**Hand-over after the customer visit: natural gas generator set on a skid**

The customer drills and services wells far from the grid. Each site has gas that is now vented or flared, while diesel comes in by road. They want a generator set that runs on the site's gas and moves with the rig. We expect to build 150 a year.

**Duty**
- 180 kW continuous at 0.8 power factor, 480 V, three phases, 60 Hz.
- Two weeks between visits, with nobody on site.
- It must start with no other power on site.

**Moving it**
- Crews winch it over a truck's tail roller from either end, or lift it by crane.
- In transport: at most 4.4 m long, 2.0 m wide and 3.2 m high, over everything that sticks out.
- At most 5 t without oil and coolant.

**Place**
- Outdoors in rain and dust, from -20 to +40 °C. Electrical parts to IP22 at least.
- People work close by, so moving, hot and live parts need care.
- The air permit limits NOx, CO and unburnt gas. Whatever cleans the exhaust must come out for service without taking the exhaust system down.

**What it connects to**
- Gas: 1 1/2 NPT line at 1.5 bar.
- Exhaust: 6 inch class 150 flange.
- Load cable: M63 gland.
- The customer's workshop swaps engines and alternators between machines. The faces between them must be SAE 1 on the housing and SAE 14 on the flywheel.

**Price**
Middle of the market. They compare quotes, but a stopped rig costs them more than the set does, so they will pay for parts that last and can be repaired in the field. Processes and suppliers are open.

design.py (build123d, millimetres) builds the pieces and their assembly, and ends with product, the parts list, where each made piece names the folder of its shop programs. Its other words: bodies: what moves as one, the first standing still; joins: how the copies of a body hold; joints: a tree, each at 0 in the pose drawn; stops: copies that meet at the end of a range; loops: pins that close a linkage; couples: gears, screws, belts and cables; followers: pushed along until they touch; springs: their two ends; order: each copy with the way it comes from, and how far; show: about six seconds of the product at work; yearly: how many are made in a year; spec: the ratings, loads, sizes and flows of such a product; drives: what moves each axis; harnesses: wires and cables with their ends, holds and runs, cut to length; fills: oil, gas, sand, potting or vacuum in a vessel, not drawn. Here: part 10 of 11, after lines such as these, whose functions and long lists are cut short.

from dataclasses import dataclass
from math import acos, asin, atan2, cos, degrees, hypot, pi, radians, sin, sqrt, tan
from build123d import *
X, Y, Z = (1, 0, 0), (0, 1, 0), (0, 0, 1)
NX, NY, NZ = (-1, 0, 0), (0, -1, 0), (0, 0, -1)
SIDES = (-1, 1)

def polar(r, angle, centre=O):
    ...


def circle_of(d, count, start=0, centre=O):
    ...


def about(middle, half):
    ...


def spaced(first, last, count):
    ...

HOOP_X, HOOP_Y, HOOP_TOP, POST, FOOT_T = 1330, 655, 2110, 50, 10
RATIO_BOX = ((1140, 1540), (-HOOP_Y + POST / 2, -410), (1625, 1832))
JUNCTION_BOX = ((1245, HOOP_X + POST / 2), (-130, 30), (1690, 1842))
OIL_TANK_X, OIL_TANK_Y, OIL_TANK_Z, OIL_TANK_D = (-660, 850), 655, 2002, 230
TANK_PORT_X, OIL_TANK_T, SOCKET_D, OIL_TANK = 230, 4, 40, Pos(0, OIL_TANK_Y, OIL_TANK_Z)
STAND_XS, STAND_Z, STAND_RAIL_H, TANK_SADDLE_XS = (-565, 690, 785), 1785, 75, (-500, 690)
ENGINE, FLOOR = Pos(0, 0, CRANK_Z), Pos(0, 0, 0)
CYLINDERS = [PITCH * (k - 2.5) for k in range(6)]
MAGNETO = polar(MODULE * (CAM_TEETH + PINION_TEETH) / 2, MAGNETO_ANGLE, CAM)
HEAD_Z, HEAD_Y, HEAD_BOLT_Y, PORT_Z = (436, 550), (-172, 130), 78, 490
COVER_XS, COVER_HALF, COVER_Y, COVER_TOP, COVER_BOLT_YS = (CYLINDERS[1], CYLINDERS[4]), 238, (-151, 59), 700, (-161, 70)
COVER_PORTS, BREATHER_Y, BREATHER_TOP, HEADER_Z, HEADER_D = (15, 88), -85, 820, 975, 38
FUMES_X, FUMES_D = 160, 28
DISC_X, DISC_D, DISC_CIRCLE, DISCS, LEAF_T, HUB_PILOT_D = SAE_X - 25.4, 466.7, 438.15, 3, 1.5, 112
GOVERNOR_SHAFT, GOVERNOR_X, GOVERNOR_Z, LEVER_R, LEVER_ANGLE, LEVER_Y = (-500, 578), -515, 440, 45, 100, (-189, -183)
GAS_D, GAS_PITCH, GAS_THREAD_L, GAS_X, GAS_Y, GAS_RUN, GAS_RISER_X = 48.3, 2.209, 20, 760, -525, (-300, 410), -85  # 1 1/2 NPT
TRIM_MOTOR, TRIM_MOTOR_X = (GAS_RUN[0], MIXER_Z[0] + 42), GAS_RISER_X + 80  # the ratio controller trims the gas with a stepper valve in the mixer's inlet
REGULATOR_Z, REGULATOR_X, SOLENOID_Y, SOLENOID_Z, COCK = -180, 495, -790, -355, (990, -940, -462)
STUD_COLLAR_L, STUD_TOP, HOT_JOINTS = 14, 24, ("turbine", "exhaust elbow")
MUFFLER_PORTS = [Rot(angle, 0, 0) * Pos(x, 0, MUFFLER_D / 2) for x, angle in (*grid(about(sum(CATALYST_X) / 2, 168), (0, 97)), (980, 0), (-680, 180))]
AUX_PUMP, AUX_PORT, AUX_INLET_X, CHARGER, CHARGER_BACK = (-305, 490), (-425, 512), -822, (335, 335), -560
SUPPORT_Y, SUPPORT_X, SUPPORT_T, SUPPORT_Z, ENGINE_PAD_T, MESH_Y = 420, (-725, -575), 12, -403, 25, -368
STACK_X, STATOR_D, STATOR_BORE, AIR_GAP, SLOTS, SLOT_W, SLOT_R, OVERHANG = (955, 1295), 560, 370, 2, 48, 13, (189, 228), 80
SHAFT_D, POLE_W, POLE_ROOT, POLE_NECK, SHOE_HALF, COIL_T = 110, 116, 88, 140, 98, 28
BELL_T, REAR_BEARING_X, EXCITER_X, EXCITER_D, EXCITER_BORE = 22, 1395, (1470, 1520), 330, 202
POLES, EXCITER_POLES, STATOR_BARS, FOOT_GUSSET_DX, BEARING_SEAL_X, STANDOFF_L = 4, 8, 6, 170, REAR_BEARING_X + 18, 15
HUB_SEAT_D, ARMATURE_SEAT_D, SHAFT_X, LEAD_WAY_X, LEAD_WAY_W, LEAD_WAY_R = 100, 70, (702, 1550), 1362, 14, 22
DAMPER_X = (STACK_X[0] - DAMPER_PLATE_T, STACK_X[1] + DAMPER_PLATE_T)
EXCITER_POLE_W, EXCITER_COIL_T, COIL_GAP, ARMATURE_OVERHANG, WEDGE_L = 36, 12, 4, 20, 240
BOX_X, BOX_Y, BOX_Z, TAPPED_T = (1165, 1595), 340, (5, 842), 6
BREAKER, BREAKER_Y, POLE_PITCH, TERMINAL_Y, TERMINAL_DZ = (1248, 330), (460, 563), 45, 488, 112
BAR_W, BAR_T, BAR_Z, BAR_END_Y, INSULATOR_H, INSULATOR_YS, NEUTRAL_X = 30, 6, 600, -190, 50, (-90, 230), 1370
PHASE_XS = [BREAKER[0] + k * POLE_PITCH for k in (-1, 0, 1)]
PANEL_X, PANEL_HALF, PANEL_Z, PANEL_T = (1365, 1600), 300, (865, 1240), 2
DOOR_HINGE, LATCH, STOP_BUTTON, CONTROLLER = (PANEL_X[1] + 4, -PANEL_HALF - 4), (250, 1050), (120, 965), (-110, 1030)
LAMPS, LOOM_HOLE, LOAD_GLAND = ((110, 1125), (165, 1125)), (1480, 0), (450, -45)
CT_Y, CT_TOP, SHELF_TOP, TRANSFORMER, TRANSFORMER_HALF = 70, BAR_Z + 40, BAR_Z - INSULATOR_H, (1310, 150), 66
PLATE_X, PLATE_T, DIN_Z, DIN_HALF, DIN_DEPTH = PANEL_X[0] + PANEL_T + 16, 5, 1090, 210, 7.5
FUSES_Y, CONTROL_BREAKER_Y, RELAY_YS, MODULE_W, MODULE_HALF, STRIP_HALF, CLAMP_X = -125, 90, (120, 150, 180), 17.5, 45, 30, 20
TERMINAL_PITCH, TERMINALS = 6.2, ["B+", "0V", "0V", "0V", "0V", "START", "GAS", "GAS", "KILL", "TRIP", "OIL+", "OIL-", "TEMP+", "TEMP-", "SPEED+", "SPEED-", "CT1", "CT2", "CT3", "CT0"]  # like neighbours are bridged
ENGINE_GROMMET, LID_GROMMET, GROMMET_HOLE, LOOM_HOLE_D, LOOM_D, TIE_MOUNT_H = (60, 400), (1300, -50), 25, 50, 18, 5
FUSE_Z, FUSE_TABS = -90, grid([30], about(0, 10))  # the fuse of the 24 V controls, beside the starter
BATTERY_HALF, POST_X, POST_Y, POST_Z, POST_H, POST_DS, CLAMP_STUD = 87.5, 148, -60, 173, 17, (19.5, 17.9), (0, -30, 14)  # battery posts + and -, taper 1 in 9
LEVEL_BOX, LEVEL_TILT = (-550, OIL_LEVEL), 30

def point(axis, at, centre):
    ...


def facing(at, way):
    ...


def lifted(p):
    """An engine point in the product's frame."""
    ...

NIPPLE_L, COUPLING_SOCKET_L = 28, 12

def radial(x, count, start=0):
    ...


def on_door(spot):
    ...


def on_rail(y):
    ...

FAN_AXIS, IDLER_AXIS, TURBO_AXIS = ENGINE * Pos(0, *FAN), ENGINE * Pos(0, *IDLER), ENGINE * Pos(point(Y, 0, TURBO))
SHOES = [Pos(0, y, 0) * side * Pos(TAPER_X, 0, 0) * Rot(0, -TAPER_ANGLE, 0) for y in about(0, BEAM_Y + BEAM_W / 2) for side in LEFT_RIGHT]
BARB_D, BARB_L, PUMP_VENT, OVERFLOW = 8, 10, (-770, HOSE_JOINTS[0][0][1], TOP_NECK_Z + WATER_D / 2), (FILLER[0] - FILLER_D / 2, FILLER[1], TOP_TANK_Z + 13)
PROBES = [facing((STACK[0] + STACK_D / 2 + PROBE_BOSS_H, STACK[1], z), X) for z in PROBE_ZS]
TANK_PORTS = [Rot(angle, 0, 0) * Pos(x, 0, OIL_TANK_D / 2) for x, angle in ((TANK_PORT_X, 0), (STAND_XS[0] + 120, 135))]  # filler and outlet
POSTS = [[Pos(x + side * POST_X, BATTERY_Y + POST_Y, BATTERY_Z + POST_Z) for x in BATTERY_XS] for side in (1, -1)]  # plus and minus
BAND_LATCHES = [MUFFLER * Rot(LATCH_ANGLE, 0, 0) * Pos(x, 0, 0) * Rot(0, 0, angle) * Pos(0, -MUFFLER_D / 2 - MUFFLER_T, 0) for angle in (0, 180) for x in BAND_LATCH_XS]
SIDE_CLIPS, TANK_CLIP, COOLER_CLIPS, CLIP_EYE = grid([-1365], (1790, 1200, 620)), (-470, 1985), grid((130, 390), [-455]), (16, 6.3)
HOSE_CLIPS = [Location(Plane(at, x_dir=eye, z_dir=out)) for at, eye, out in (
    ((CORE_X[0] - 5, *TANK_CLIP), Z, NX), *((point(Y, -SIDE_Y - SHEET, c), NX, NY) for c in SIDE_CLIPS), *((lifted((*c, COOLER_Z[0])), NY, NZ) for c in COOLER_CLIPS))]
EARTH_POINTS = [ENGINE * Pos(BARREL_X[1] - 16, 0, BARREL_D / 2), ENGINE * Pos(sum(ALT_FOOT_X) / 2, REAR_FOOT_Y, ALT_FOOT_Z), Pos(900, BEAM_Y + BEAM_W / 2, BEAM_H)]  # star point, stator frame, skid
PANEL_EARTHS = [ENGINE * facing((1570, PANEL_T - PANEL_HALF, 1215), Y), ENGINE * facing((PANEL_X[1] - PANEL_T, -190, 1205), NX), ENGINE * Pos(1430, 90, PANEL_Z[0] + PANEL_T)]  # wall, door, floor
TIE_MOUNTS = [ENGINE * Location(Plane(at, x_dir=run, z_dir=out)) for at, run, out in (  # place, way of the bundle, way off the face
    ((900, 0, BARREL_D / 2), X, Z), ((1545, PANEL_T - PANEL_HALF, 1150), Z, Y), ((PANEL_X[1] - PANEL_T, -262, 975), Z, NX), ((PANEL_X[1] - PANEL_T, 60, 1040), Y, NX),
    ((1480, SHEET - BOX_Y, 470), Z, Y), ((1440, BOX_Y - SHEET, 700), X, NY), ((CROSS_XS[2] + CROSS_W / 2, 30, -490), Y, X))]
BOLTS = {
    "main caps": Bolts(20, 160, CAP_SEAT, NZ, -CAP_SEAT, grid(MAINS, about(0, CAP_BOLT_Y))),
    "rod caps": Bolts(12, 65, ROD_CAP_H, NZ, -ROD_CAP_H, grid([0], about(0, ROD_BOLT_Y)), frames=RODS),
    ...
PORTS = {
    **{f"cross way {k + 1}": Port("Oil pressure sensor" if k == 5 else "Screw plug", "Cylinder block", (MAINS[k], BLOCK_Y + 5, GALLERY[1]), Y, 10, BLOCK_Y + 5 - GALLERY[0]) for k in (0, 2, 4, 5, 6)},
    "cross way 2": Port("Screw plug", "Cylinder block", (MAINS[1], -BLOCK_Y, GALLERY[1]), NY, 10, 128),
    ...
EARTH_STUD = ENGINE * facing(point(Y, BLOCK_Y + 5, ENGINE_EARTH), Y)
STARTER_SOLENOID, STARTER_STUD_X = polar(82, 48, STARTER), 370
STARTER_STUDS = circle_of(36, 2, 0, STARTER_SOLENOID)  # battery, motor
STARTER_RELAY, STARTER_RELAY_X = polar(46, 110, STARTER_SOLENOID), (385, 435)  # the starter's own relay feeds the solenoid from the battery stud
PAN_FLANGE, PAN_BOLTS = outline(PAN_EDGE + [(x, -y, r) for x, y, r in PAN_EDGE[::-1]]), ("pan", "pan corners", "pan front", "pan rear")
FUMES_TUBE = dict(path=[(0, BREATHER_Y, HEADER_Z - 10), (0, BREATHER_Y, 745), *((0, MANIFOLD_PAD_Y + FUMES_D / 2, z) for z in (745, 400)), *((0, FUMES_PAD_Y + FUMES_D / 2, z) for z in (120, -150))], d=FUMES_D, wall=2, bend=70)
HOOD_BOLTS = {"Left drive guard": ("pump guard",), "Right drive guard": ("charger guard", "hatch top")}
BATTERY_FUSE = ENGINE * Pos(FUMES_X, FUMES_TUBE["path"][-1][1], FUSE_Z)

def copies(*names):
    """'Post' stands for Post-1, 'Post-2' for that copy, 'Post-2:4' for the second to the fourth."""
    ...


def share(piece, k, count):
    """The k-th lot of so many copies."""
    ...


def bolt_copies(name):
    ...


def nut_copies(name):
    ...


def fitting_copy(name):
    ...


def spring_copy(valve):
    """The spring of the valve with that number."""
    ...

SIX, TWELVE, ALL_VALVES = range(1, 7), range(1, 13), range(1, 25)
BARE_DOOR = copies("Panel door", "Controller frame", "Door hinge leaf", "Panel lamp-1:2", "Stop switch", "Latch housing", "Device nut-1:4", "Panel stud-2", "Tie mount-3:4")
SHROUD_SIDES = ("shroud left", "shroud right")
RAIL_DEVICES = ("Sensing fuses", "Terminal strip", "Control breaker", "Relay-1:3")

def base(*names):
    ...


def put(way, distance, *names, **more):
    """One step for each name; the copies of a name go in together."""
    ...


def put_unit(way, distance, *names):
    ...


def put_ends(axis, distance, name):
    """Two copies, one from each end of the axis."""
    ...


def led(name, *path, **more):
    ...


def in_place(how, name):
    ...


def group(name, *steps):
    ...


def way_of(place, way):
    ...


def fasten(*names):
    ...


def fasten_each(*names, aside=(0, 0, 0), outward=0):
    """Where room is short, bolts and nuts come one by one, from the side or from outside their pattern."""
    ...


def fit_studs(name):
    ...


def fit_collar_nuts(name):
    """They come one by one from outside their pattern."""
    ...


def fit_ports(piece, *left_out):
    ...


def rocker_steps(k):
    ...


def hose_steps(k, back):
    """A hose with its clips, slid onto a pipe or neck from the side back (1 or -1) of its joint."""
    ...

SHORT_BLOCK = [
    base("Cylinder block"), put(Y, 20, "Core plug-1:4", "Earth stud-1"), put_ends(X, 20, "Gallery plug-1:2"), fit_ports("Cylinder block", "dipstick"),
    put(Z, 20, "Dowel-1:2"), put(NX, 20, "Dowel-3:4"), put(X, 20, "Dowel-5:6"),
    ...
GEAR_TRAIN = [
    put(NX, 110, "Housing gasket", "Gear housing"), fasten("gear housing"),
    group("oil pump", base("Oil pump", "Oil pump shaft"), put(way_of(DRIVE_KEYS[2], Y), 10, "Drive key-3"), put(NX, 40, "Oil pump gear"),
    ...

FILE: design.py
FLYWHEEL_END = [
    put(X, 80, "Rear gasket", "Flywheel housing"), fasten("flywheel housing"), put(X, 140, "Rear seal", "Dowel-9"),
    group("flywheel", base("Flywheel"), put(NX, 45, "Ring gear", "Spring pin-3:4")), put(X, 120, "@flywheel"), fasten("flywheel"), fit_ports("Flywheel housing"),
    group("pan", base("Oil pan"), put(NZ, 20, "Pan plug"), fit_ports("Oil pan")), put(NZ, 230, "Pan gasket", "@pan"), fasten_each("pan"), fasten(*PAN_BOLTS[1:]), put(Z, 515, "Dipstick"),
    put_unit(NX, 45, "Starter", "Starter pinion"), fasten("starter"),
    put(Y, 20, "Cooler gasket"), led("Oil cooler", (22, 0, 0), (0, 60, 0)), fasten_each("oil cooler", aside=(25, 0, 0)), put(NZ, 25, "Oil filter"),
]
TOP_END = [
    group("head", base("Cylinder head"), put_ends(X, 20, "Core plug-5:6"), put(NZ, 15, "Seat insert-1:24"), put(Z, 45, "Valve guide-1:24"), put(NZ, 190, "Valve-1:12", "Exhaust valve-1:12"),
          put_unit(Z, 80, *map(spring_copy, ALL_VALVES)), put(Z, 25, "Valve rotator-1:24")),
    put(Z, 30, "Head gasket", "@head"), fasten("head"), fit_ports("Cylinder head"), put(Z, 260, "Pushrod-1:12"), put(Z, 30, "Valve bridge-1:12"),
    *map(rocker_steps, SIX), fasten("rocker stands"), put(Z, 220, "Spark plug-1:6"), put(Z, 140, "Valve cover gasket-1:2", "Valve cover-1:2"), fasten("valve covers"),
    put(Z, 220, "Ignition coil-1:6"), fasten("coils"), put(Z, 20, "Breather-1:2", "Breather seal-1:2", "Oil filler cap-1:2"),
    group("exhaust manifold", base("Exhaust manifold"), put(Y, 20, "Core plug-7:8"), put(Z, 20, "Bleed seal-1"), put(NZ, 20, "Bleed seal-2"), fit_ports("Exhaust manifold")),
    put(Z, 25, "Bypass pipe"), put(Y, 40, "Bleed seal-3", "Manifold water pipe", "Exhaust gasket"), led("@exhaust manifold", (0, 0, 22), (0, 60, 0)), fasten("exhaust manifold"),
    group("thermostat", base("Thermostat housing"), put(NZ, 20, "Bleed seal-5"), fit_ports("Thermostat housing"), put(Z, 50, "Thermostat", "Flange gasket-8", "Water outlet"), fasten("water outlet")),
    put(Y, 20, "Thermostat gasket"), put(Z, 125, "@thermostat"), fasten("thermostat housing"),
]
AIR_AND_GAS = [
    put_unit(Z, 25, "Governor", "Governor shaft", "Governor ballhead"), fasten_each("governor"),
    put(NY, 30, "Inlet gasket"), led("Inlet manifold", (0, -5, 0), (150, 0, 0)), fasten_each("inlet manifold"),
    group("throttle", base("Throttle body"), group("spindle", base("Throttle shaft"), put(Y, 20, "Throttle seal")), put(Y, 110, "@spindle"),
          put(Z, 65, "Butterfly"), fasten("butterfly"), put(Y, 10, "Throttle lever-2")),
    put(Z, 20, "Flange gasket-1", "@throttle"), fasten_each("throttle body"), put(Y, 8, "Throttle lever-1", "Throttle link"), put(Y, 12, "Link pin-1:2"),
    put(NY, 20, "Aftercooler bracket-1:2"), fasten("cooler brackets"),
    group("aftercooler", base("Aftercooler case"), put(Z, 160, "Aftercooler core", "Aftercooler gasket", "Aftercooler cover"), fasten("cooler halves"), put_ends(X, 50, "Water ferrule-1:2"),
          put_ends(X, 20, "Water gasket-1:2"), put(NX, 20, "Water inlet", "Feed seal-1"), fasten_each("water inlet"), put(X, 20, "Return elbow"), fasten("return elbow"),
          put(NX, 20, "Flange gasket-5", "Air elbow"), fasten_each("air elbow"), fit_ports("Air elbow")),
    group("mixer", base("Gas mixer"), put(NZ, 25, "Gas riser")),
    put(NY, 200, "@aftercooler"), fasten("cooler feet"), put(Z, 20, "Flange gasket-4"), put(Z, 200, "@mixer"), fasten_each("mixer"),
    put(Z, 20, "Flange gasket-2:3", "Mixture bend"), fasten_each("bend to throttle", "bend to mixer"),
    put(X, 10, "Flange gasket-6"), put(Z, 150, "Charge duct"), fasten_each("duct to cooler", outward=25), put(X, 20, "Turbine gasket"),
    group("turbocharger", base("Turbine housing", "Compressor housing", "Turbo rotor"), *map(fit_studs, HOT_JOINTS)),
    put(Y, 50, "Charge hose"), led("Charge duct-2", (0, 46, 0), (0, 0, 200)), put(X, 20, "Flange gasket-7"),
    put(X, 50, "@turbocharger"), fit_collar_nuts("turbine"), fasten_each("duct to turbo", outward=30), put(Y, 40, "Elbow gasket", "Exhaust elbow"), fit_collar_nuts("exhaust elbow"),
    put(Z, 20, "Stack gasket-1", "Exhaust bellows", "Stack gasket-2"), fasten_each("bellows foot", outward=30),
    group("breather pipes", base("Breather header"), put(NZ, 20, "Breather branch", "Fumes drain tube")), put(Z, 30, "@breather pipes"),
    put(Y, 35, "Fumes tube clip-1:2"), fasten("upper fumes clip", "lower fumes clip"), put(NZ, 90, "Battery fuse"),
]
FRONT_END = [
    group("front support", base("Support beam"), put_ends(Y, 20, "Support cheek-1:2"), put(NZ, 20, "Support foot-1:2"), put_ends(Y, 120, "Support gusset-1:2")),
    hose_steps(8, -1), put(NZ, 60, "Jacket suction pipe"), put(NX, 100, "@front support"), fasten("front support"), put(NX, 20, "Damper", "Crank pulley"), fasten("pulley"),
    group("fan drive", base("Fan bracket"), put_unit(NX, 120, "Fan bearing inner-2", "Fan bearing outer-2"), put(NX, 160, "Fan spacer", "Fan hub"), put_unit(NX, 125, "Fan bearing inner-1", "Fan bearing outer-1"),
          put(NX, 110, "Fan lock nut"), fasten("fan jack")),
    put_unit(NX, 10, "Belt tensioner", "Tensioner pulley"), fasten("tensioner"), put_unit(NX, 30, "Fan tensioner", "Fan tensioner pulley"), fasten("fan tensioner"),
    led("@fan drive", (-45, 0, 0), (0, 0, 320)), fasten_each("fan bracket", outward=15),
    put(NX, 30, "Aftercooler feed pipe"), group("aftercooler pump", base("Aftercooler pump", "Aftercooler pump pulley"), put(X, 20, "Feed seal-2")), put(NX, 60, "@aftercooler pump"), fasten("aux pump"),
    put_unit(NX, 80, "Charger", "Charger pulley"), fasten("charger"),
    *(in_place("wound", band) for band in ("Charger belt", "Pump belt", "Fan belt")),  # endless belts, laid over their slackened pulleys
    group("drive guard", base("Right drive guard"), put(NY, 20, "Left drive guard"), put(X, 100, "Guard ear-1:3"),
          *(put_unit(-Vector(BOLTS[name].way), 15, *nut_copies(name)) for patterns in HOOD_BOLTS.values() for name in patterns)),
    put(NX, 400, "@drive guard"), fasten("guard foot", "guard ear"), put(NZ, 95, "Charger guard back"), put(Z, 290, "Hood hatch"), put(NX, 60, "Charger guard", "Pump guard"),
    *(put_unit(BOLTS[name].way, 18, *bolt_copies(name)) for patterns in HOOD_BOLTS.values() for name in patterns),
    put(Z, 320, "Belt guard"), fasten("belt guard"),
    put(NX, 150, "Fan guard-1", "Fan guard-2", "Fan"), fasten("fan"),
]
ALTERNATOR = [
    group("rotor", base("Rotor shaft"), put(Y, 20, "Rotor key-2"),
          group("poles", base("Rotor core"), put(X, 350, "Damper bar-1:12"), put_ends(X, 10, "Damper plate-1:2"), in_place("wound", "Field coil-1:4"), put(X, 330, "Pole wedge-1:4")),
          put(NX, 640, "@poles"), put(Y, 20, "Rotor key-1"), put(NX, 150, "Alternator fan", "Drive hub", *copies(f"Coupling disc-1:{DISCS}")[::-1]),
          fasten("disc to hub"), put(X, 180, "Balancing disc"), put_unit(X, 160, "Rear bearing inner", "Rear bearing outer")),
    put(X, 40, "@rotor"), fasten_each("disc to flywheel", aside=(25, 0, 0)), put(X, 850, "Adaptor"), fasten("adaptor"),
    group("stator", base("Stator core"), *(put(way_of(place, Y), 20, f"Stator bar-{k}") for k, place in enumerate(radial(0, STATOR_BARS), 1)), in_place("wound", "Stator winding"),
          put(X, 540, "Stator barrel"), put_ends(X, 30, "Frame ring-1:2"), put_ends(Y, 20, "Box rail-1:2"), put(Z, 20, "Lifting eye-3", "Tie mount-1"),
          *(group(f"foot {k}", base(f"Alternator foot-{k}"), put(Z, 120, share("Foot gusset", k, 2))) + put(NZ, 200, f"@foot {k}") for k in (1, 2)), put(Z, 20, "Weld stud-1:2")),
    put(X, 720, "@stator"), fasten_each("barrel", outward=30), *(led(f"Outlet screen-{k}", (-7, 0, 0), (0, side * 195, 0)) for k, side in enumerate(SIDES, 1)), fasten("screens"),
    group("end bell", base("End bell"), put(NX, 35, "Bearing ring seal")), put(X, 170, "@end bell"), fasten("end bell"),
    group("armature", base("Exciter armature"), in_place("wound", "Exciter winding")), put(Y, 20, "Armature key"), put(X, 110, "@armature"),
    group("exciter field", base("Exciter stator"), in_place("wound", "Exciter field coil-1:8")), put(X, 110, "@exciter field"), fasten("exciter"), put(X, 20, "Rectifier"), fasten("rectifier"),
    group("shelf", base("Cleaner shelf"), put(NZ, 20, "Shelf stay"), put(Y, 20, "Stay foot")), put(NY, 40, "@shelf"), fasten("cleaner shelf", "stay foot"),
    put(NX, 60, "Gas pipe clip"), fasten("gas clip"),
    group("air hose", base("Air hose"), put_ends(Y, 25, "Air hose clip-1:2")), put(NY, 45, "@air hose", "Air cleaner"), fasten("air cleaner"),
    put(NY, 460, "Air filter element"), put(NY, 20, "Air cleaner lid"), fasten("cleaner lid"), put(Z, 30, "Air inlet cap"),
]
BOXES = [
    group("terminal box", base("Terminal box"), put_ends(NY, 20, "Nut strip-1:2"), fasten("rear edge"), put_ends(NY, 20, "Tie mount-5:6"), put(NY, 20, "Board standoff-1:4"),
          put(Y, 20, "Regulator board"), put_unit(Y, 45, *bolt_copies("board")), put(NX, 15, "Grommet-1"),
          group("shelf and insulators", base("Terminal shelf"), put(Z, 20, "Bar insulator-1:8", "Current transformer"), put(NZ, 20, "Regulator transformer"),
                fasten("insulators", "current transformer", "transformer")), put(NZ, 650, "@shelf and insulators"), fasten("shelf left", "shelf right")),
    put(Z, 330, "@terminal box"), fasten("box left", "box right"),
    group("breaker box", base("Breaker box"), put(Y, 20, "Breaker box rim"), put(X, 20, "Load gland"), put(NX, 40, "Gland nut")), put(Y, 20, "@breaker box"), fasten("breaker box", "box earth"),
    group("bridge", base("Breaker bridge"), put(Y, 20, "Bar insulator-9:11"), fasten("load insulators")),
    put(Y, 230, "@bridge"), put_unit(Y, 230, *bolt_copies("breaker bridge")),
    *(led(nut, (0, -10, 0), (0, -40, 300 - z), (420, 0, 0)) for nut, (_, z) in zip(nut_copies("breaker bridge"), BOLTS["breaker bridge"].centres)),
    put_unit(Y, 120, "Breaker", "Breaker toggle"), fasten("breaker"),
    put(Y, 770, "Phase bar-1:3", "Neutral bar"), fasten("bars", "stator leads", "line terminals"), put(Y, 90, "Load bar-1:3"), fasten("load terminals", "load bars"),
    group("lid", base("Box lid"), put(Z, 20, "Panel mount-1:4", "Loom grommet", "Grommet-2"), put_unit(NZ, 50, *nut_copies("mounts below"))), put(Z, 60, "@lid"), fasten("lid left", "lid right"),
    group("cabinet", base("Control cabinet"), put(X, 240, "Mounting plate", "Panel stud-1", "Panel stud-3", "Tie mount-2", "Door stop"),
          group("devices", base("Device rail"), put(Y, 370, *RAIL_DEVICES)), put(X, 240, "@devices"), fasten("device rail")),
    put(Z, 20, "@cabinet"), put_unit(Z, 40, *nut_copies("mounts above")),
    group("door", base("Panel door"), put(NX, 20, "Controller frame", "Panel stud-2", "Tie mount-3:4"), put_unit(X, 30, "Door hinge", "Door hinge leaf"),
          put(X, 80, "Panel lamp-1:2"), put_unit(X, 60, "Stop switch", "Stop button"), put_unit(X, 25, "Latch housing", "Latch knob"), put(NX, 55, "Device nut-1:4")),
    put(X, 80, "@door"), led("Door gasket", (30, 0, 0), (0, 0, 400), aside=dict.fromkeys(BARE_DOOR + copies("Stop button", "Latch knob"), [150, 0, 0])),  # with the door open, once its hinge is welded on
    led("Latch cam", (-50, 0, 0), (0, CONTROLLER[0] - LATCH[0], 0), (80, 0, 0)), put(X, 80, "Controller"), fasten("controller"),
]
SKID = [
    base("Skid beam-1"), put(Y, 80, "Cross member-1:7"), put(Y, 20, "Skid beam-2"), *(put(way_of(shoe, NZ), 20, f"Skid shoe-{k}") for k, shoe in enumerate(SHOES, 1)), put_ends(X, 80, "Drag pipe-1:2"),
    put_ends(Y, 20, "Drag cap-1:2"), put_ends(Y, 20, "Drag cap-3:4"),
    put(Z, 120, "Battery tray", "Skid stringer-1:2", "Engine pad-1:2", "Bed rail-1:2", "Bed pad-1:2", "Radiator post-1:2", "Radiator seat-1:2", "Brace lug-1:2", "Weld stud-3"), put(X, 20, "Tie mount-7"),
]
RADIATOR = [
    base("Radiator core"), put(NZ, 20, "Header gasket-1", "Bottom tank"), put(Z, 20, "Header gasket-2", "Top tank"), fasten("top header", "bottom header"),
    *(group(f"radiator side {k}", base(f"Radiator side-{k}"), put(way, 40, share("Side rib", k, 2)), put_unit(-Vector(way), 15, *nut_copies(SHROUD_SIDES[k - 1])))
      + put(way, 45, f"@radiator side {k}") for k, way in ((1, NY), (2, Y))),
    fasten("side tops", "side bottoms"), put_ends(Y, 15, "Drain cock-1:2"), put(NX, 15, "Hose barb-1"), put(Z, 25, "Radiator cap"),
    group("shroud", base("Fan shroud"), put(X, 20, "Fan ring"), put_ends(Y, 20, "Brace ear-1:2"), put_unit(NX, 15, *nut_copies("fan guard"))),
    put(X, 60, "@shroud"), *(put_unit(BOLTS[side].way, 22, *bolt_copies(side)) for side in SHROUD_SIDES),
]
WATER_PIPES = [
    hose_steps(7, -1), put(NZ, 60, "Aftercooler suction pipe"),
    hose_steps(6, 1), group("outlet pipe", base("Jacket outlet pipe"), put(X, 20, "Bleed pipe")), put(Z, 60, "@outlet pipe"),
    hose_steps(5, -1), group("return pipe", base("Aftercooler return pipe"), put(Z, 15, "Hose barb-2")), put(NX, 60, "@return pipe"),
    *(hose_steps(k, -1) for k in (1, 2, 3, 4)),
]
TOP_FRAME = [
    base("Hoop bar"), put(NY, 20, "Box post"), put(Y, 50, "Box post-2", "Post sleeve-1:4"), put(NZ, 20, "Hoop foot-1:2"), put(X, 20, "Back plate", "Canopy"),
    put(Z, 110, "Roof rail-1:2", "Roof tie-1:4", "Rail sleeve-1:4", "Lifting eye-1:2", "Pipe strap"), put(NZ, 20, "Cradle bar"), put_ends(Y, 20, "Cradle arm-1:2"), put(Z, 80, "Arm sleeve-1:4"),
    put(NX, 420, "Ratio control box", "Junction box"), fasten("ratio box", "junction box"),
]
MUFFLER_STEPS = [
    base("Muffler shell"), put(X, 500, "Catalyst ring-1", "Catalyst ring-2"),
    *(group(f"baffle {k}", base(f"Muffler baffle-{k}"), put(X, 190, f"Baffle tube-{k}")) + put(NX, 1060, f"@baffle {k}") for k in (2, 1)),
    *(put(way_of(port, Z), 20, f"Muffler socket-{k}") for k, port in enumerate(MUFFLER_PORTS, 1)),
    put(X, 20, "Muffler rear head"), put(NX, 20, "Muffler front head", "Muffler eye"), put(NX, 230, "Muffler outlet", "Outlet flange"),
    put(NZ, 70, "Exhaust riser", "Riser flange"), put(X, 80, "Probe boss-1:2", "Oxygen probe", "Thermocouple"), put(NZ, 220, "Muffler saddle-1:2", "Saddle foot-1:2"),
    put(way_of(BAND_LATCHES[0], Z), 530, "Catalyst"),
    group("band", base("Catalyst band"), *(put(way_of(place, NY), 30, f"Band latch-{k}") for k, place in enumerate(BAND_LATCHES, 1))), put(way_of(BAND_LATCHES[0], NZ), 320, "@band"),
    group("hatch cover", base("Catalyst cover"), *(put(way_of(place, NY), 30, f"Band lug-{k}") for k, place in enumerate(BAND_LATCHES, 1)), put(X, 290, "Hatch gasket")),
    put(way_of(BAND_LATCHES[0], Z), 320, "@hatch cover"),
    fasten("band"),
]
ORDER = sum([
    *SKID,
    group("generator", *SHORT_BLOCK, *GEAR_TRAIN, *FLYWHEEL_END, *TOP_END, *AIR_AND_GAS, *FRONT_END, *ALTERNATOR, *BOXES),
    put(Z, 300, "@generator"), fasten_each("front feet", "rear feet"), put(NY, 20, "Oil level regulator"), fasten("level box"),
    *WATER_PIPES,
    group("radiator", *RADIATOR), led("@radiator", (-150, 0, 0), (0, 0, 200)), fasten("radiator feet"), put(X, 22, *bolt_copies("fan guard")),
    put(X, 25, "Left radiator brace", "Right radiator brace"), fasten_each("brace left top", aside=(100, 0, 0)), fasten("brace right top", "brace left foot", "brace right foot"),
    put(Z, 260, "Battery-1", "Battery-2", "Battery strap"), fasten("battery strap"), put(Z, 25, "Plus clamp-1:2", "Minus clamp-1:2"),
    group("breaker cover", base("Breaker cover"), put_unit(Y, 20, "Flap hinge", "Flap hinge leaf"), put(NZ, 20, "Toggle flap"), led("Flap gasket", (0, 0, -170), (0, 60, 0)), put(NY, 20, "Breaker cover gasket")),
    put(Y, 60, "@breaker cover"), fasten("breaker cover"),
    group("top frame", *TOP_FRAME), put(Z, 300, "@top frame"), fasten_each("hoop feet", "cradle"),
    group("oil tank", base("Oil tank shell"), put_ends(X, 20, "Oil tank end-1:2"), put(way_of(TANK_PORTS[0], Z), 20, "Tank socket"), put(way_of(TANK_PORTS[1], Z), 20, "Tank outlet")),
    put(Z, 60, "Stand post-1:3", "Stand rail", "Tank saddle-1:2", "@oil tank"),
    group("muffler", *MUFFLER_STEPS), put(Z, 450, "@muffler"), fasten_each("saddles"), fasten_each("bellows top", outward=50),
    group("vent", base("Vent bracket"), put(Z, 30, "Vent stack", "Vent cap"), fit_ports("Vent bracket")), led("@vent", (0, 5, 0), (200, 0, 0)), fasten("vent bracket"),
    *(put(way_of(place, Z), 20, f"Hose clip-{k}") for k, place in enumerate(HOSE_CLIPS, 1)), fasten("hose clips"),
    group("gas inlet", base("Gas elbow pipe"), put(NY, 25, "Gas solenoid valve", "Gas inlet pipe"), put_unit(X, 25, "Gas cock", "Gas cock handle")), put(NZ, 25, "Gas regulator", "@gas inlet"),
    group("exciter cover", base("Exciter cover end"), put(NX, 20, "Exciter cover"), put_unit(NX, 15, *nut_copies("rear seam"))),
    led("Rear panel", (0, 0, -50), (200, 0, 0)), led("@exciter cover", (0, 0, -50), (220, 0, 0)), fasten("rear left", "rear right"), put_unit(X, 18, *bolt_copies("rear seam")),
], [])

# 480 V, 301 A: stator winding, stator leads, bars, current transformer, breaker, load bars. The star point is bonded to frame and skid,
#   to both boxes, and across the rubber mounts to the cabinet and its door.
# 277 V, 1 A: phase W and neutral, regulator leads, fused transformer; its 60 V, 4 A go to the regulator board, and from there 3.5 A to the
#   eight exciter field coils in series. While the gas is on, the main loom brings 24 V to the board to flash the field.
# Exciter winding, 30 A: rotating rectifier, field leads, 34 A through the four field coils in series.
# 24 V: two batteries in series, starter cable, starter; the charger adds 60 A. Starter, charger and magneto return through the block.
# 24 V, 8 A: starter stud, 15 A battery fuse, main loom, 10 A control breaker, controller. Through the stop switch it feeds the start, gas and ignition relays, which
#   reach the starter's own relay, gas solenoid valve, ratio control and magneto by the main loom. The ignition relay earths the magneto when it drops.
# The controller reads oil pressure, coolant, speed, currents and fused phase voltages, and works the shunt trip and two lamps.
# The ratio control reads oxygen probe and thermocouple through the junction box. The magneto fires the six coils by the ignition loom.
def end(on, by, at, out, frame=ENGINE, **more):
    crimped_last = {"fitted_in_place": True} if by == "ferrule" else {}
    return {"on": copies(on)[0], "by": by, "at": list((frame * Pos(at)).position), "out": list(way_of(frame, out)), **crimped_last, **more}


def port_end(name):
    port = PORTS[name]
    return end(fitting_copy(name), "fitting", Vector(port.at) + Vector(port.way) * NIPPLE_L, port.way)


def sensor_end(name, length):
    port = PORTS[name]
    return end(fitting_copy(name), "Deutsch 2", Vector(port.at) + Vector(port.way) * length, port.way, row=X, keyed="by the length of its branch")


def earth_end(stud, place, out, d=12):
    return end(stud, f"ring M{d}", (place * Pos(0, 0, 2 * d / 3)).position, out, FLOOR, row=list(way_of(place, Z)))


def bar_end(k, y, out):
    """A lug under the bolt that stands at this place of a bar."""
    spot = (PHASE_XS + [NEUTRAL_X])[k], y
    bolt, = (bolt for name in ("bars", "stator leads") for bolt, centre in zip(bolt_copies(name), BOLTS[name].centres) if centre == spot)
    return end(bolt, "ring M10", (*spot, BAR_Z + BAR_T), out, row=Z)


def box_earth_end(out):
    b = BOLTS["box earth"]
    return end(bolt_copies("box earth")[0], "ring M12", point(Y, b.seat, b.centres[0]), out, row=NY)


def clamp_end(clamp, post, out):
    return end(clamp, "ring M8", CLAMP_STUD, out, post, row=Z)


def starter_end(stud, out):
    return end("Starter", "ring M12", (STARTER_STUD_X, *STARTER_STUDS[stud]), out, row=NX)


def fuse_end(tab):
    return end("Battery fuse", "spade 6.3", point(Y, 8, FUSE_TABS[tab]), Y, BATTERY_FUSE)


def rail_end(device, y, z, row=Y, pitch=MODULE_W):
    return end(device, "ferrule", (CLAMP_X, 0, z), Z if z > 0 else NZ, on_rail(y), row=row, pitch=pitch)


def strip_end(z):
    places = spaced(*about(0, (len(TERMINALS) - 1) * TERMINAL_PITCH / 2), len(TERMINALS))
    return rail_end("Terminal strip", 0, z, pitch=TERMINAL_PITCH) | {"pins": {str(k): list((on_rail(y) * Pos(CLAMP_X, 0, z)).position) for k, y in enumerate(places, 1)}}


def terminal(net, spare=0):
    return f"strip.{TERMINALS.index(net) + 1 + spare}"


def hold(at, way, **how):
    """A loose breakout, or with tie or by the copy that holds the bundle."""
    return {"at": lifted(at), "along": way, **how}


def mount(k, d):
    """A bundle of this diameter on a tie mount."""
    place = TIE_MOUNTS[k - 1]
    return {"tie": f"Tie mount-{k}", "at": list((place * Pos(0, 0, TIE_MOUNT_H + d / 2)).position), "along": list(way_of(place, X))}


def on_fumes_tube(z, sense):
    """A conduit that is tied to the outer side of the fumes drain tube, and runs up (1) or down (-1) it."""
    upper, lower = next((Vector(a), Vector(b)) for a, b in zip(FUMES_TUBE["path"], FUMES_TUBE["path"][1:]) if b[2] < z)
    up = (upper - lower).normalized()
    place = Vector(FUMES_X, 0, 0) + lower + up * (z - lower.Z) / up.Z + up.cross(Vector(X)) * (FUMES_TUBE["d"] / 2 + CONDUIT_R)
    return hold(tuple(place), list(up * sense), tie="Fumes drain tube-1")


def clip(k):
    place = HOSE_CLIPS[k - 1]
    return {"by": f"Hose clip-{k}", "at": list((place * Pos(point(Y, 0, CLIP_EYE))).position), "along": list(way_of(place, Y))}


def run(*steps, **more):
    return {"via": [lifted(step) if isinstance(step, tuple) else step for step in steps], **more}

def two_ended(name, after, first, last, steps, **more):
    """A harness of one run; its holds stand among the steps."""
    holds = {f"hold {k}": step for k, step in enumerate(steps) if isinstance(step, dict)}
    way = [f"hold {k}" if isinstance(step, dict) else step for k, step in enumerate(steps)]
    return {"name": name, **({"after": after} if after else {}), "ends": {"a": first, "b": last}, "holds": holds, "runs": [run("a", *way, "b", **more)]}


def lead(name, after, net, size, amps, first, last, *steps, **more):
    return two_ended(name, after, first, last, steps, **more) | {"wires": [[net, "a.1", "b.1", size, amps]]}


def hose(name, kind, d, first, last, *steps, after=None):
    return two_ended(name, after, first, last, steps) | {"cables": [{"kind": kind, "d": d, "from": "a", "to": "b"}]}


def field_end(k, y):
    return end(f"Field coil-{k % POLES + 1}", "solder", (COIL_GAP + COIL_T, y, 112), X, radial(DAMPER_X[1], POLES)[k % POLES])


def exciter_end(k, y):
    return end(f"Exciter field coil-{k + 1}", "solder", (COIL_GAP + EXCITER_COIL_T, y, 124), X, radial(EXCITER_X[1], EXCITER_POLES)[k])


CONDUIT, CONDUIT_R, PHASES, PHASE_COLOURS = "conduit 10", 6.5, "UVWN", ("brown", "orange", "yellow", "grey")
CLAMPS_X, TRUNK_Z, GROOVE_Y, LEAD_R = PLATE_X + DIN_DEPTH + CLAMP_X, DIN_Z + 112, -LEAD_WAY_R - 3.5, SLOT_R[1] + 22
POWER_LEADS = [
    *(lead(f"Stator lead {PHASES[k]}", nut_copies("stator leads")[k], PHASES[k], f"120 mm2 silicone 600 V {PHASE_COLOURS[k]}", 301 if k < 3 else 100,
           end("Stator winding", "weld", (STACK_X[1] + 42, *polar(LEAD_R, angle)), (0, *polar(1, angle))), bar_end(k, BAR_END_Y + 15, NY),
           length, (STACK_X[1] + 42, *polar(335 + 20 * k, angle)), (x + 12 - 6 * k, -185, 400 + 14 * k), (x, -275, 490), (x, -275, 570))
      for k, (x, angle, length) in enumerate(zip(PHASE_XS + [NEUTRAL_X], spaced(105, 81, 4), (600, 615, 660, 730)))),
    lead("Star point bond", bolt_copies("bars")[-1], "N>PE", "50 mm2 flex green-yellow", 0, bar_end(3, INSULATOR_YS[1], X), earth_end("Weld stud-1", EARTH_POINTS[0], X), 460, (1455, 200, 570), (1460, 30, 380)),
    lead("Box bond", nut_copies("box earth")[0], "PE", "50 mm2 flex green-yellow", 0, earth_end("Weld stud-1", EARTH_POINTS[0], Y), box_earth_end(NX), 370, (1375, 160, 340), (1385, 285, 340)),
    lead("Frame bond", None, "PE", "50 mm2 flex green-yellow", 0, earth_end("Weld stud-2", EARTH_POINTS[1], Y), earth_end("Weld stud-3", EARTH_POINTS[2], X), 425, (1060, 520, -340), (1000, 630, -415)),
    lead("Door bond", "@door", "PE", "4 mm2 flex green-yellow", 0, earth_end("Panel stud-1", PANEL_EARTHS[0], NX, 6), earth_end("Panel stud-2", PANEL_EARTHS[1], NY, 6), 230, (1525, -265, 1220), (1560, -240, 1215)),
    lead("Battery link", None, "12V", "70 mm2 flex red", 60, clamp_end("Plus clamp-1", POSTS[0][0], NY), clamp_end("Minus clamp-2", POSTS[1][1], NY), 300, (255, 270, -350), (303, 225, -345), (350, 270, -350)),
    lead("Battery earth cable", None, "0V", "70 mm2 flex black", 60, clamp_end("Minus clamp-1", POSTS[1][0], NY), earth_end("Earth stud", EARTH_STUD, X), 430, (-30, 265, -330), (95, 230, -190)),
    lead("Starter cable", None, "B+", "70 mm2 flex red", 60, clamp_end("Plus clamp-2", POSTS[0][1], NX), starter_end(0, Y), 575, (480, 355, -310), (370, 430, -80)),
    lead("Fuse lead", None, "B+", "4 mm2 flex red", 8, starter_end(0, NZ), fuse_end(0), 290, (345, 335, -90), (230, 325, -105), cover="sleeve"),
    lead("Charger cable", None, "B+", "25 mm2 flex red", 60, end("Charger", "ring M8", (CHARGER_BACK, *CHARGER), Y, row=X), starter_end(0, Z),
         840, (-510, 410, 320), (-200, 375, 280), (90, 325, 275), on_fumes_tube(210, -1), 305, (250, 310, 135), cover=CONDUIT),
]
ROTOR_LEADS = [
    *(lead(f"Armature lead {k}", "Rectifier-1", f"A{k}", "4 mm2 silicone white", 30, end("Exciter winding", "lead", (EXCITER_X[1] + ARMATURE_OVERHANG, *spot), X), end("Rectifier", "solder", (SHAFT_X[1], *spot), NX), 9)
      for k, spot in enumerate(circle_of(160, 3), 1)),
    *(lead(f"Field lead {net}", "Rectifier-1", net, f"6 mm2 silicone {colour}", 34, end("Rectifier", "lead", (SHAFT_X[1], GROOVE_Y, z), NX), coil,
           159, hold((REAR_BEARING_X - 4, GROOVE_Y, z), X, by="glue", on="Rotor shaft-1", after="Coupling disc-1"), *bends, dressed=True)
      for net, colour, z, coil, bends in (("F+", "red", -3.4, field_end(1, 0), [121, (1368, -40, -3.4), (1362, -95, 0)]),
                                          ("F-", "black", 3.4, field_end(0, -45), [191, (1368, -40, 3.4), (1366, -68, 3.4), (1364, -78, 50), (1360, -50, 105)]))),
    *(lead(f"Field link {k}", "Field coil-1", f"F{k}", "6 mm2 silicone white", 34, field_end(k, -45), field_end(k + 1, 45), 118, (1355, *polar(112, 135 + 90 * k)), dressed=True) for k in range(1, POLES)),
]
REGULATOR_LEADS = [
    *(lead(f"Exciter link {k}", "Exciter field coil-1", f"E{k}", "1 mm2 silicone white", 3.5, exciter_end(k - 1, -12), exciter_end(k, 12), 88, (1556, *polar(124, 67.5 + 45 * k)), dressed=True) for k in range(1, EXCITER_POLES)),
    {"name": "Exciter leads", "after": bolt_copies("box right")[0],
     "ends": {"board": {"board": "Regulator board-1", "ref": "J2"}, "first": exciter_end(0, 12), "last": exciter_end(EXCITER_POLES - 1, -12)},
     "holds": {"wall": mount(5, 6), "fork": hold((1570, 35, 190), Z)},
     "runs": [run("board", 180, (1500, -265, 560), "wall", 535, (1500, -250, 370), (1565, 0, 290), "fork", cover="sleeve"), run("fork", 90, "first"), run("fork", 130, "last")],
     "wires": [["EXC+", "board.1", "first.1", "1 mm2 600 V red", 3.5], ["EXC-", "board.2", "last.1", "1 mm2 600 V black", 3.5]]},
    {"name": "Regulator leads", "after": nut_copies("stator leads")[0],
     "ends": {"board": {"board": "Regulator board-1", "ref": "J1"}, "phase": bar_end(2, INSULATOR_YS[0], X), "neutral": bar_end(3, INSULATOR_YS[0], X),
              "transformer": end("Regulator transformer", "lead", (TRANSFORMER[0], TRANSFORMER[1] - 47, 490), NY, row=X, pitch=10)},
     "holds": {"fork": hold((1440, -150, 610), Z)},
     "runs": [run("transformer", 375, (1330, 20, 490), (1430, -90, 510), "fork", cover="sleeve"), run("fork", 165, "board", cover="sleeve"), run("fork", 205, (1370, -125, 665), "phase"), run("fork", 95, "neutral")],
     "wires": [["W", "phase.1", "transformer.1", "1 mm2 600 V yellow", 1], ["N", "neutral.1", "transformer.2", "1 mm2 600 V grey", 1],
               ["AC1", "transformer.3", "board.1", "1 mm2 600 V white", 4], ["AC2", "transformer.4", "board.4", "1 mm2 600 V white", 4]]},
]
SENSORS = (("OIL", "oil", "violet"), ("TEMP", "coolant", "green"), ("SPEED", "speed", "white"))
MAIN_LOOM = {
    "name": "Main loom", "after": "Battery strap-1",
    "ends": {
        "strip": strip_end(-STRIP_HALF), "fuses": rail_end("Sensing fuses", FUSES_Y, -MODULE_HALF),
        **{PHASES[k]: bar_end(k, INSULATOR_YS[1], NY) for k in range(3)},
        "currents": end("Current transformer", "ferrule", (BREAKER[0], CT_Y, CT_TOP), Z, row=X, pitch=12),
        "trip": end("Breaker", "ferrule", (BREAKER[0] + 70, 510, BREAKER[1] + 60), X, row=Y, pitch=6),
        "flash": {"board": "Regulator board-1", "ref": "J3"},
        "cabinet": earth_end("Panel stud-3", PANEL_EARTHS[2], NY, 6), "boxes": box_earth_end(Z),
        "junction": end("Junction box", "ferrule", (*LID_GROMMET, JUNCTION_BOX[2][0]), NZ, FLOOR, row=Y, pitch=5, after="@top frame"),
        "oil": sensor_end("cross way 6", 56), "coolant": sensor_end("coolant sensor", 32), "speed": sensor_end("speed sensor", 48),
        "supply": fuse_end(1), "solenoid": end("Starter", "ring M5", (STARTER_RELAY_X[0], *STARTER_RELAY), Z, row=NX), "earth": earth_end("Earth stud", EARTH_STUD, (0.7, 0, 0.7)),
        "gas": end("Gas solenoid valve", "ferrule", (GAS_X, SOLENOID_Y + 32, SOLENOID_Z + 130), Y, row=X, pitch=6),
        "magneto": end("Magneto", "ferrule", (-372, MAGNETO[0], MAGNETO[1] + 130), X),
    },
    "holds": {
        "panel": hold((1450, -20, 950), Z), "floor": hold((*LOOM_HOLE, (BOX_Z[1] + PANEL_Z[0] + PANEL_T) / 2), Z, by="Loom grommet-1"),
        "box": hold((1420, 10, 745), NX), "front": hold((1310, 20, 735), NX), "bars": hold((BREAKER[0], 150, 700), Y), "wall": mount(6, 6),
        "barrel": mount(1, 13), "engine": hold((780, 0, 360), NX), "right": hold((440, 310, 190), NX), "starter": hold((290, 300, 90), NZ),
        "drain": on_fumes_tube(340, 1), "low": on_fumes_tube(0, -1),
        "left": hold((730, -230, 340), NY), "riser": hold((GAS_X, GAS_Y - GAS_D / 2 - CONDUIT_R, -30), Z, tie="Gas riser-1"),
        **{name: hold((x, GAS_RUN[0], GAS_RUN[1] - GAS_D / 2 - CONDUIT_R), X, tie="Gas riser-1") for name, x in (("rear", 600), ("middle", 320), ("forward", 40))},
    },
    "runs": [
        run("strip", 120, "panel"), run("fuses", 160, "panel"), run("cabinet", 150, "panel"), run("panel", 110, "floor", 135, "box", 115, "front", cover="braid"),
        run("front", 160, "bars", cover="sleeve"), *(run("bars", length, phase) for phase, length in zip(PHASES, (135, 125, 135))), run("front", 130, "currents"),
        run("front", 370, (1275, -30, 770), (*LID_GROMMET, BOX_Z[1]), "junction", cover="sleeve"),
        run("box", 375, (1490, 200, 720), "wall", 500, (1398, 310, 660), (1398, 345, 638), (1400, 490, 560), "trip", cover="sleeve"),
        run("box", 375, (1510, -150, 720), "flash", cover="sleeve"), run("box", 640, (1520, 120, 700), (1520, 310, 560), "boxes", cover="sleeve"),
        run("box", 930, (1400, 100, 700), (1440, 90, 550), (1340, 60, 420), (BOX_X[0], *ENGINE_GROMMET), (1020, 40, 370), "barrel", 130, "engine", cover="braid"),
        run("engine", 185, (680, 0, 400), "speed", cover="twisted"),
        run("engine", 535, (700, 130, 320), (560, 280, 220), "right", cover="braid"), run("right", 180, (370, 320, 110), "oil", cover="sleeve"),
        run("right", 350, (240, 320, 240), "drain", 795, (80, 365, 395), (-200, 345, 390), (-490, 370, 470), "coolant", cover=CONDUIT),
        run("right", 195, "starter", cover="braid"), run("starter", 235, (225, 325, -30), "supply"), run("starter", 115, "solenoid"), run("starter", 180, "low", 230, (90, 250, -90), "earth", cover=CONDUIT),
        run("engine", 250, "left", cover=CONDUIT), run("left", 625, (810, -420, 230), (800, -545, 185), (755, -568, 100), "riser", 315, "gas", cover=CONDUIT),
        run("left", 165, "rear", 283, "middle", 283, "forward", 435, (-200, -290, 325), "magneto", cover=CONDUIT),
    ],
    "wires": [
        ["B+", terminal("B+"), "supply.1", "4 mm2 flex red", 8], ["0V", terminal("0V"), "earth.1", "4 mm2 flex black", 8], ["START", terminal("START"), "solenoid.1", "2.5 mm2 flex white", 5],
        ["GAS", terminal("GAS"), "gas.1", "1.5 mm2 flex blue", 1], ["0V", terminal("0V", 1), "gas.2", "1.5 mm2 flex black", 1],
        ["GAS", terminal("GAS", 1), "junction.1", "1.5 mm2 flex blue", 1], ["0V", terminal("0V", 2), "junction.2", "1.5 mm2 flex black", 1],
        ["TRIP", terminal("TRIP"), "trip.1", "1 mm2 flex pink", 1], ["0V", terminal("0V", 3), "trip.2", "1 mm2 flex black", 1],
        ["KILL", terminal("KILL"), "magneto.1", "1.5 mm2 flex grey", 0.5], ["PE", "cabinet.1", "boxes.1", "4 mm2 flex green-yellow", 0],
        ["GAS", terminal("GAS", 1), "flash.1", "1 mm2 flex 600 V white", 0.3], ["0V", terminal("0V", 3), "flash.2", "1 mm2 flex 600 V black", 0.3],
        *([net + pole, terminal(net + pole), f"{sensor}.{pin}", f"0.75 mm2 flex {colour}", 0.02] for net, sensor, colour in SENSORS for pin, pole in enumerate("+-", 1)),
        *([f"CT{k}", terminal(f"CT{k}"), f"currents.{k + 1}", "1.5 mm2 flex 600 V black", 4] for k in range(4)),
        *([PHASES[k], f"fuses.{k + 1}", f"{PHASES[k]}.1", f"1.5 mm2 flex 600 V {PHASE_COLOURS[k]}", 0.01] for k in range(3)),
    ],
}
RELAYS = ("START", "GAS", "KILL")  # each has coil 1 and 2, common 3, and contact 4
CONTROLLER_INPUTS = TERMINALS[TERMINALS.index("TRIP"):]
PANEL_LOOM = {
    "name": "Panel loom", "after": "Controller-1",
    "ends": {
        "strip": strip_end(STRIP_HALF), "fuses": rail_end("Sensing fuses", FUSES_Y, MODULE_HALF),
        "feed": rail_end("Control breaker", CONTROL_BREAKER_Y, -MODULE_HALF), "breaker": rail_end("Control breaker", CONTROL_BREAKER_Y, MODULE_HALF),
        **{net: rail_end(f"Relay-{k}", y, MODULE_HALF, X, 9) for k, (net, y) in enumerate(zip(RELAYS, RELAY_YS), 1)},
        "controller": end("Controller", "pluggable 5.08 20", (-70, 0, -50), NX, on_door(CONTROLLER), row=Y),
        "volts": end("Controller", "Mini-Fit 2x3", (-70, -70, 50), NX, on_door(CONTROLLER), row=Y),
        "stop": end("Stop switch", "ferrule", (-50, 0, 0), NX, on_door(STOP_BUTTON), row=Y, pitch=10),
        **{f"lamp {k}": end(f"Panel lamp-{k}", "ferrule", (-45, 0, 0), NX, on_door(spot), row=Y, pitch=10) for k, spot in enumerate(LAMPS, 1)},
    },
    "holds": {
        "relays": hold((CLAMPS_X + 10, 85, TRUNK_Z), Y), "middle": hold((CLAMPS_X + 10, -40, TRUNK_Z), Y), "left": hold((CLAMPS_X + 15, -170, TRUNK_Z), Y),
        "wall": mount(2, 14), "door": mount(3, 14), "back": hold((1475, -215, 950), Z), "devices": mount(4, 8),
    },
    "runs": [
        *(run(net, length, "relays") for net, length in zip(RELAYS, (80, 100, 130))),
        run("breaker", 165, "middle"), run("feed", 350, (1450, 72, 1015), (1470, 70, 1100), (1450, 40, 1190), "middle"), run("strip", 95, "middle"), run("fuses", 85, "left"),
        run("relays", 130, "middle", 135, "left", 215, (1490, -265, 1205), "wall", cover="ties"), run("wall", 245, "door", 205, (1540, -250, 895), "back", cover="spiral"),
        run("back", 135, "controller"), run("back", 165, "volts"), run("back", 365, (1490, -100, 1030), (1520, 20, 1040), "devices", cover="ties"),
        run("devices", 150, (1540, 110, 1020), "stop"), *(run("devices", 120 + 40 * k, (1535, y, 1070), f"lamp {k}") for k, (y, _) in enumerate(LAMPS, 1)),
    ],
    "wires": [
        ["B+", terminal("B+"), "feed.1", "2.5 mm2 flex red", 8], ["+24V", "breaker.1", "stop.1", "2.5 mm2 flex red", 8], ["+24V", "stop.1", "controller.1", "1.5 mm2 flex red", 1],
        ["0V", terminal("0V"), "controller.2", "1.5 mm2 flex black", 1], ["SAFE", "stop.2", "controller.3", "1.5 mm2 flex orange", 1],
        ["SAFE", "stop.2", "START.3", "2.5 mm2 flex orange", 7], ["SAFE", "START.3", "GAS.3", "1.5 mm2 flex orange", 2], ["0V", terminal("0V"), "KILL.3", "1.5 mm2 flex black", 0.5],
        *([net, f"{net}.4", terminal(net), f"{size} mm2 flex blue", amps] for net, size, amps in zip(RELAYS, (2.5, 1.5, 1.5), (5, 2, 0.5))),
        *([f"K{k}", f"controller.{3 + k}", f"{net}.1", "0.75 mm2 flex blue", 0.1] for k, net in enumerate(RELAYS, 1)),
        *(["0V", terminal("0V", k), f"{net}.2", "0.75 mm2 flex black", 0.6] for k, net in enumerate(RELAYS, 1)),
        *([f"LAMP{k}", f"controller.{6 + k}", f"lamp {k}.1", "0.75 mm2 flex blue", 0.02] for k in (1, 2)),
        ["0V", "controller.9", "lamp 1.2", "0.75 mm2 flex black", 0.04], ["0V", "lamp 1.2", "lamp 2.2", "0.75 mm2 flex black", 0.02],
        *([net, terminal(net), f"controller.{pin}", *(("1.5 mm2 flex black", 4) if "CT" in net else ("0.75 mm2 flex white", 1 if net == "TRIP" else 0.02))] for pin, net in enumerate(CONTROLLER_INPUTS, 10)),
        *([f"L{k + 1}", f"fuses.{k + 1}", f"volts.{2 * k + 1}", f"0.75 mm2 flex 600 V {PHASE_COLOURS[k]}", 0.01] for k in range(3)),
    ],
}
COIL_BRANCHES = (("front", 290, (-400, -108, 930), (-425, -40, 890)), ("front", 265, (-283, -50, 920)), ("fork", 240, (-111, -50, 920)), ("middle", 250, (61, -50, 920)),
                 ("middle", 400, (80, -108, 930), (120, -35, 905), (220, -10, 890)), ("rear", 320, (280, -108, 925), (295, -35, 890)))
IGNITION_LOOM = {
    "name": "Ignition loom", "after": "@breather pipes",
    "ends": {"magneto": end("Magneto", "M23 12", (-330, *MAGNETO), X, row=Y),
             **{f"coil {k}": end(f"Ignition coil-{k}", "Deutsch 2", (x, 0, COVER_TOP + 74), Z, row=X, keyed="by the length of its branch") for k, x in enumerate(CYLINDERS, 1)}},
    "holds": {"riser": hold((GAS_RISER_X - GAS_D / 2 - 8, GAS_RUN[0], 600), Z, tie="Gas riser-1"), "fork": hold((-140, -130, 900), Z),
              **{name: hold((x, BREATHER_Y - HEADER_D / 2 - 8, HEADER_Z), X, tie="Breather header-1") for name, x in (("front", -340), ("middle", 20), ("rear", 230))}},
    "runs": [run("magneto", 530, (-150, -335, 230), (-130, -325, 440), "riser", 375, (-135, -255, 750), "fork", cover="conduit 13"),
             *(run(first, length, last, cover=CONDUIT) for first, length, last in (("fork", 230, "front"), ("fork", 190, "middle"), ("middle", 213, "rear"))),
             *(run(*steps, f"coil {k}", cover="grey braid") for k, steps in enumerate(COIL_BRANCHES, 1))],
    "wires": [[net, f"magneto.{2 * k - 2 + pin}", f"coil {k}.{pin}", f"1 mm2 silicone {colour}", 1] for k in SIX for pin, net, colour in ((1, f"FIRE{k}", "white"), (2, "0V", "black"))],
}
ON_GAS_PIPE = GAS_D / 2 + CONDUIT_R
RATIO_CABLES = [
    two_ended("Trim valve cable", None, end("Gas mixer", "lead", (TRIM_MOTOR_X, *TRIM_MOTOR), X), end("Ratio control box", "mould", (RATIO_BOX[0][0], -450, 1660), NX, FLOOR),
              (285, (40, GAS_RUN[0], 750), hold((GAS_RISER_X + ON_GAS_PIPE, GAS_RUN[0], 600), Z, tie="Gas riser-1"),
               *(step for length, x in ((300, 120), (262, 380), (262, 640)) for step in (length, hold((x, GAS_RUN[0] + ON_GAS_PIPE, GAS_RUN[1]), X, tie="Gas riser-1"))),
               1100, (780, -200, 445), (1000, -195, 460), (1075, -300, 640), (1075, -430, 950)), cover=CONDUIT)
    | {"cables": [{"kind": "4x0.5 silicone cable", "d": 6, "from": "a", "to": "b", "amps": 0.5}]},
    two_ended("Junction box cable", None, end("Junction box", "mould", (1300, JUNCTION_BOX[1][0], 1720), NY, FLOOR), end("Ratio control box", "mould", (1290, -560, RATIO_BOX[2][0]), NZ, FLOOR),
              (630, (1240, -260, 990), (1220, -400, 880), (1280, -540, 900))) | {"cables": [{"kind": "8x0.75 screened yellow cable", "d": 12, "from": "a", "to": "b", "amps": 1}]},
    *(two_ended(f"{probe} cable", None, end(probe, "lead", (0, 0, 50), Z, place), end("Junction box", "mould", (JUNCTION_BOX[0][0], y, 1790), NX, FLOOR), [length])
      | {"cables": [{"kind": kind, "d": 5, "from": "a", "to": "b", "amps": amps}]}
      for probe, place, y, length, kind, amps in (("Oxygen probe", PROBES[0], -10, 370, "4x0.5 silicone cable", 1), ("Thermocouple", PROBES[1], -50, 430, "2x0.5 silicone cable", 0.01))),
]
LEVEL_TOP, LEVEL_SIDE, LEVEL_FOOT = (ENGINE * Pos(LEVEL_BOX[0], -SUPPORT_Y - 45, LEVEL_BOX[1]) * Rot(0, -LEVEL_TILT, 0) * Pos(at) for at in ((25, 0, 72), (98, 0, 0), (20, 45, -42)))
SUPPLY_HOSE_X = STAND_XS[0] + POST / 2 + 7.5
HOT_OIL_HOSE = "grey corrugated stainless steel oil hose"  # ISO 10380, beside the turbine
HOSES = [
    hose("Overflow hose", "black rubber hose", 10, end("Hose barb-1", "fitting", (0, 0, BARB_L), Z, facing(OVERFLOW, NX)), {"by": "open", "at": (-1400, -590, 330), "out": Z},
         535, (-1400, -70, 1380), clip(1), 290, (-1385, -560, 1310), (-1398, -555, 1205), clip(2), 600, (-1398, -550, 860), clip(3), 590, (-1398, -550, 245), clip(4), 305, (-1400, -560, -110)),
    hose("Pump vent hose", "yellow rubber hose", 8, end("Hose barb-2", "fitting", (0, 0, BARB_L), Z, facing(PUMP_VENT, Z)), end("Aftercooler pump", "fitting", (-775, AUX_PORT[0], AUX_PORT[1] + 85), Z),
         925, (-750, -510, 1395), (-715, -535, 1300), (-740, -490, 900)),
    hose("Balance line", "yellow rubber hose", 10, port_end("balance"), end("Gas regulator", "fitting", (REGULATOR_X + 125, GAS_Y + 10, REGULATOR_Z + 122), Z),
         320, (0, -475, 385), (15, -490, 290), clip(5), 290, clip(6), 495, (590, -505, 190)),
    hose("Governor feed hose", "yellow oil hose", 10, port_end("governor feed"), end("Governor", "fitting", (GOVERNOR_X + 66, MAGNETO[0], GOVERNOR_Z + 60), X), 390, (-200, -300, 420), (-350, -325, 500)),
    hose("Governor return hose", "yellow oil hose", 10, port_end("governor drain"), port_end("governor return"), 560, (-610, -360, 400), (-560, -395, 390), (-400, -372, 390), (-280, -310, 385)),
    hose("Turbo feed hose", HOT_OIL_HOSE, 12, port_end("turbo feed"), end("Turbine housing", "fitting", (0, -20, 45), Z, TURBO_AXIS), 675, (650, -60, 400), (690, -28, 510), (730, -25, 690), (830, -20, 745)),
    hose("Turbo drain hose", HOT_OIL_HOSE, 27, end("Turbine housing", "fitting", (0, -20, -45), NZ, TURBO_AXIS), port_end("turbo drain"), 465, (840, -55, 440), (700, -125, 340), after="@turbocharger"),
    hose("Manifold return hose", "yellow formed coolant hose", 27, port_end("manifold outlet"), port_end("manifold return"), 530, (-333, 430, PORT_Z), (-430, 530, PORT_Z), (-525, 430, PORT_Z)),
    hose("Crankcase vent hose", "yellow oil hose", 27, port_end("vent stack"), port_end("crankcase vent"), 645, (770, 410, 240), (640, 410, 170), (480, 370, 125)),
    hose("Level vent hose", "yellow oil hose", 10, port_end("level vent"), end("Oil level regulator", "fitting", (0, 0, 0), Z, LEVEL_TOP), 345, (-565, -370, -160), (-585, -450, -150)),
    hose("Oil level hose", "black oil hose", 14, port_end("oil level"), end("Oil level regulator", "fitting", (0, 0, 0), Y, LEVEL_FOOT), 360, (-380, -320, -338)),
    hose("Oil supply hose", "black oil hose", 14, end("Tank outlet", "fitting", (0, 0, 30), Z, OIL_TANK * TANK_PORTS[1]), end("Oil level regulator", "fitting", (0, 0, 0), X, LEVEL_SIDE),
         470, (-460, 530, 1150), hold((SUPPLY_HOSE_X, OIL_TANK_Y, 850), Z, tie="Stand post-1"), 554, hold((SUPPLY_HOSE_X, OIL_TANK_Y, 300), Z, tie="Stand post-1"),
         554, hold((SUPPLY_HOSE_X, OIL_TANK_Y, -250), Z, tie="Stand post-1"), 770, (-525, 560, -420), (-535, 350, -490), mount(7, 14),
         865, (-530, -200, -490), (-420, -370, -450), (-320, -440, -300), (-380, -465, -235)),
]
HARNESSES = [*POWER_LEADS, *ROTOR_LEADS, *REGULATOR_LEADS, MAIN_LOOM, PANEL_LOOM, IGNITION_LOOM, *RATIO_CABLES, *HOSES]
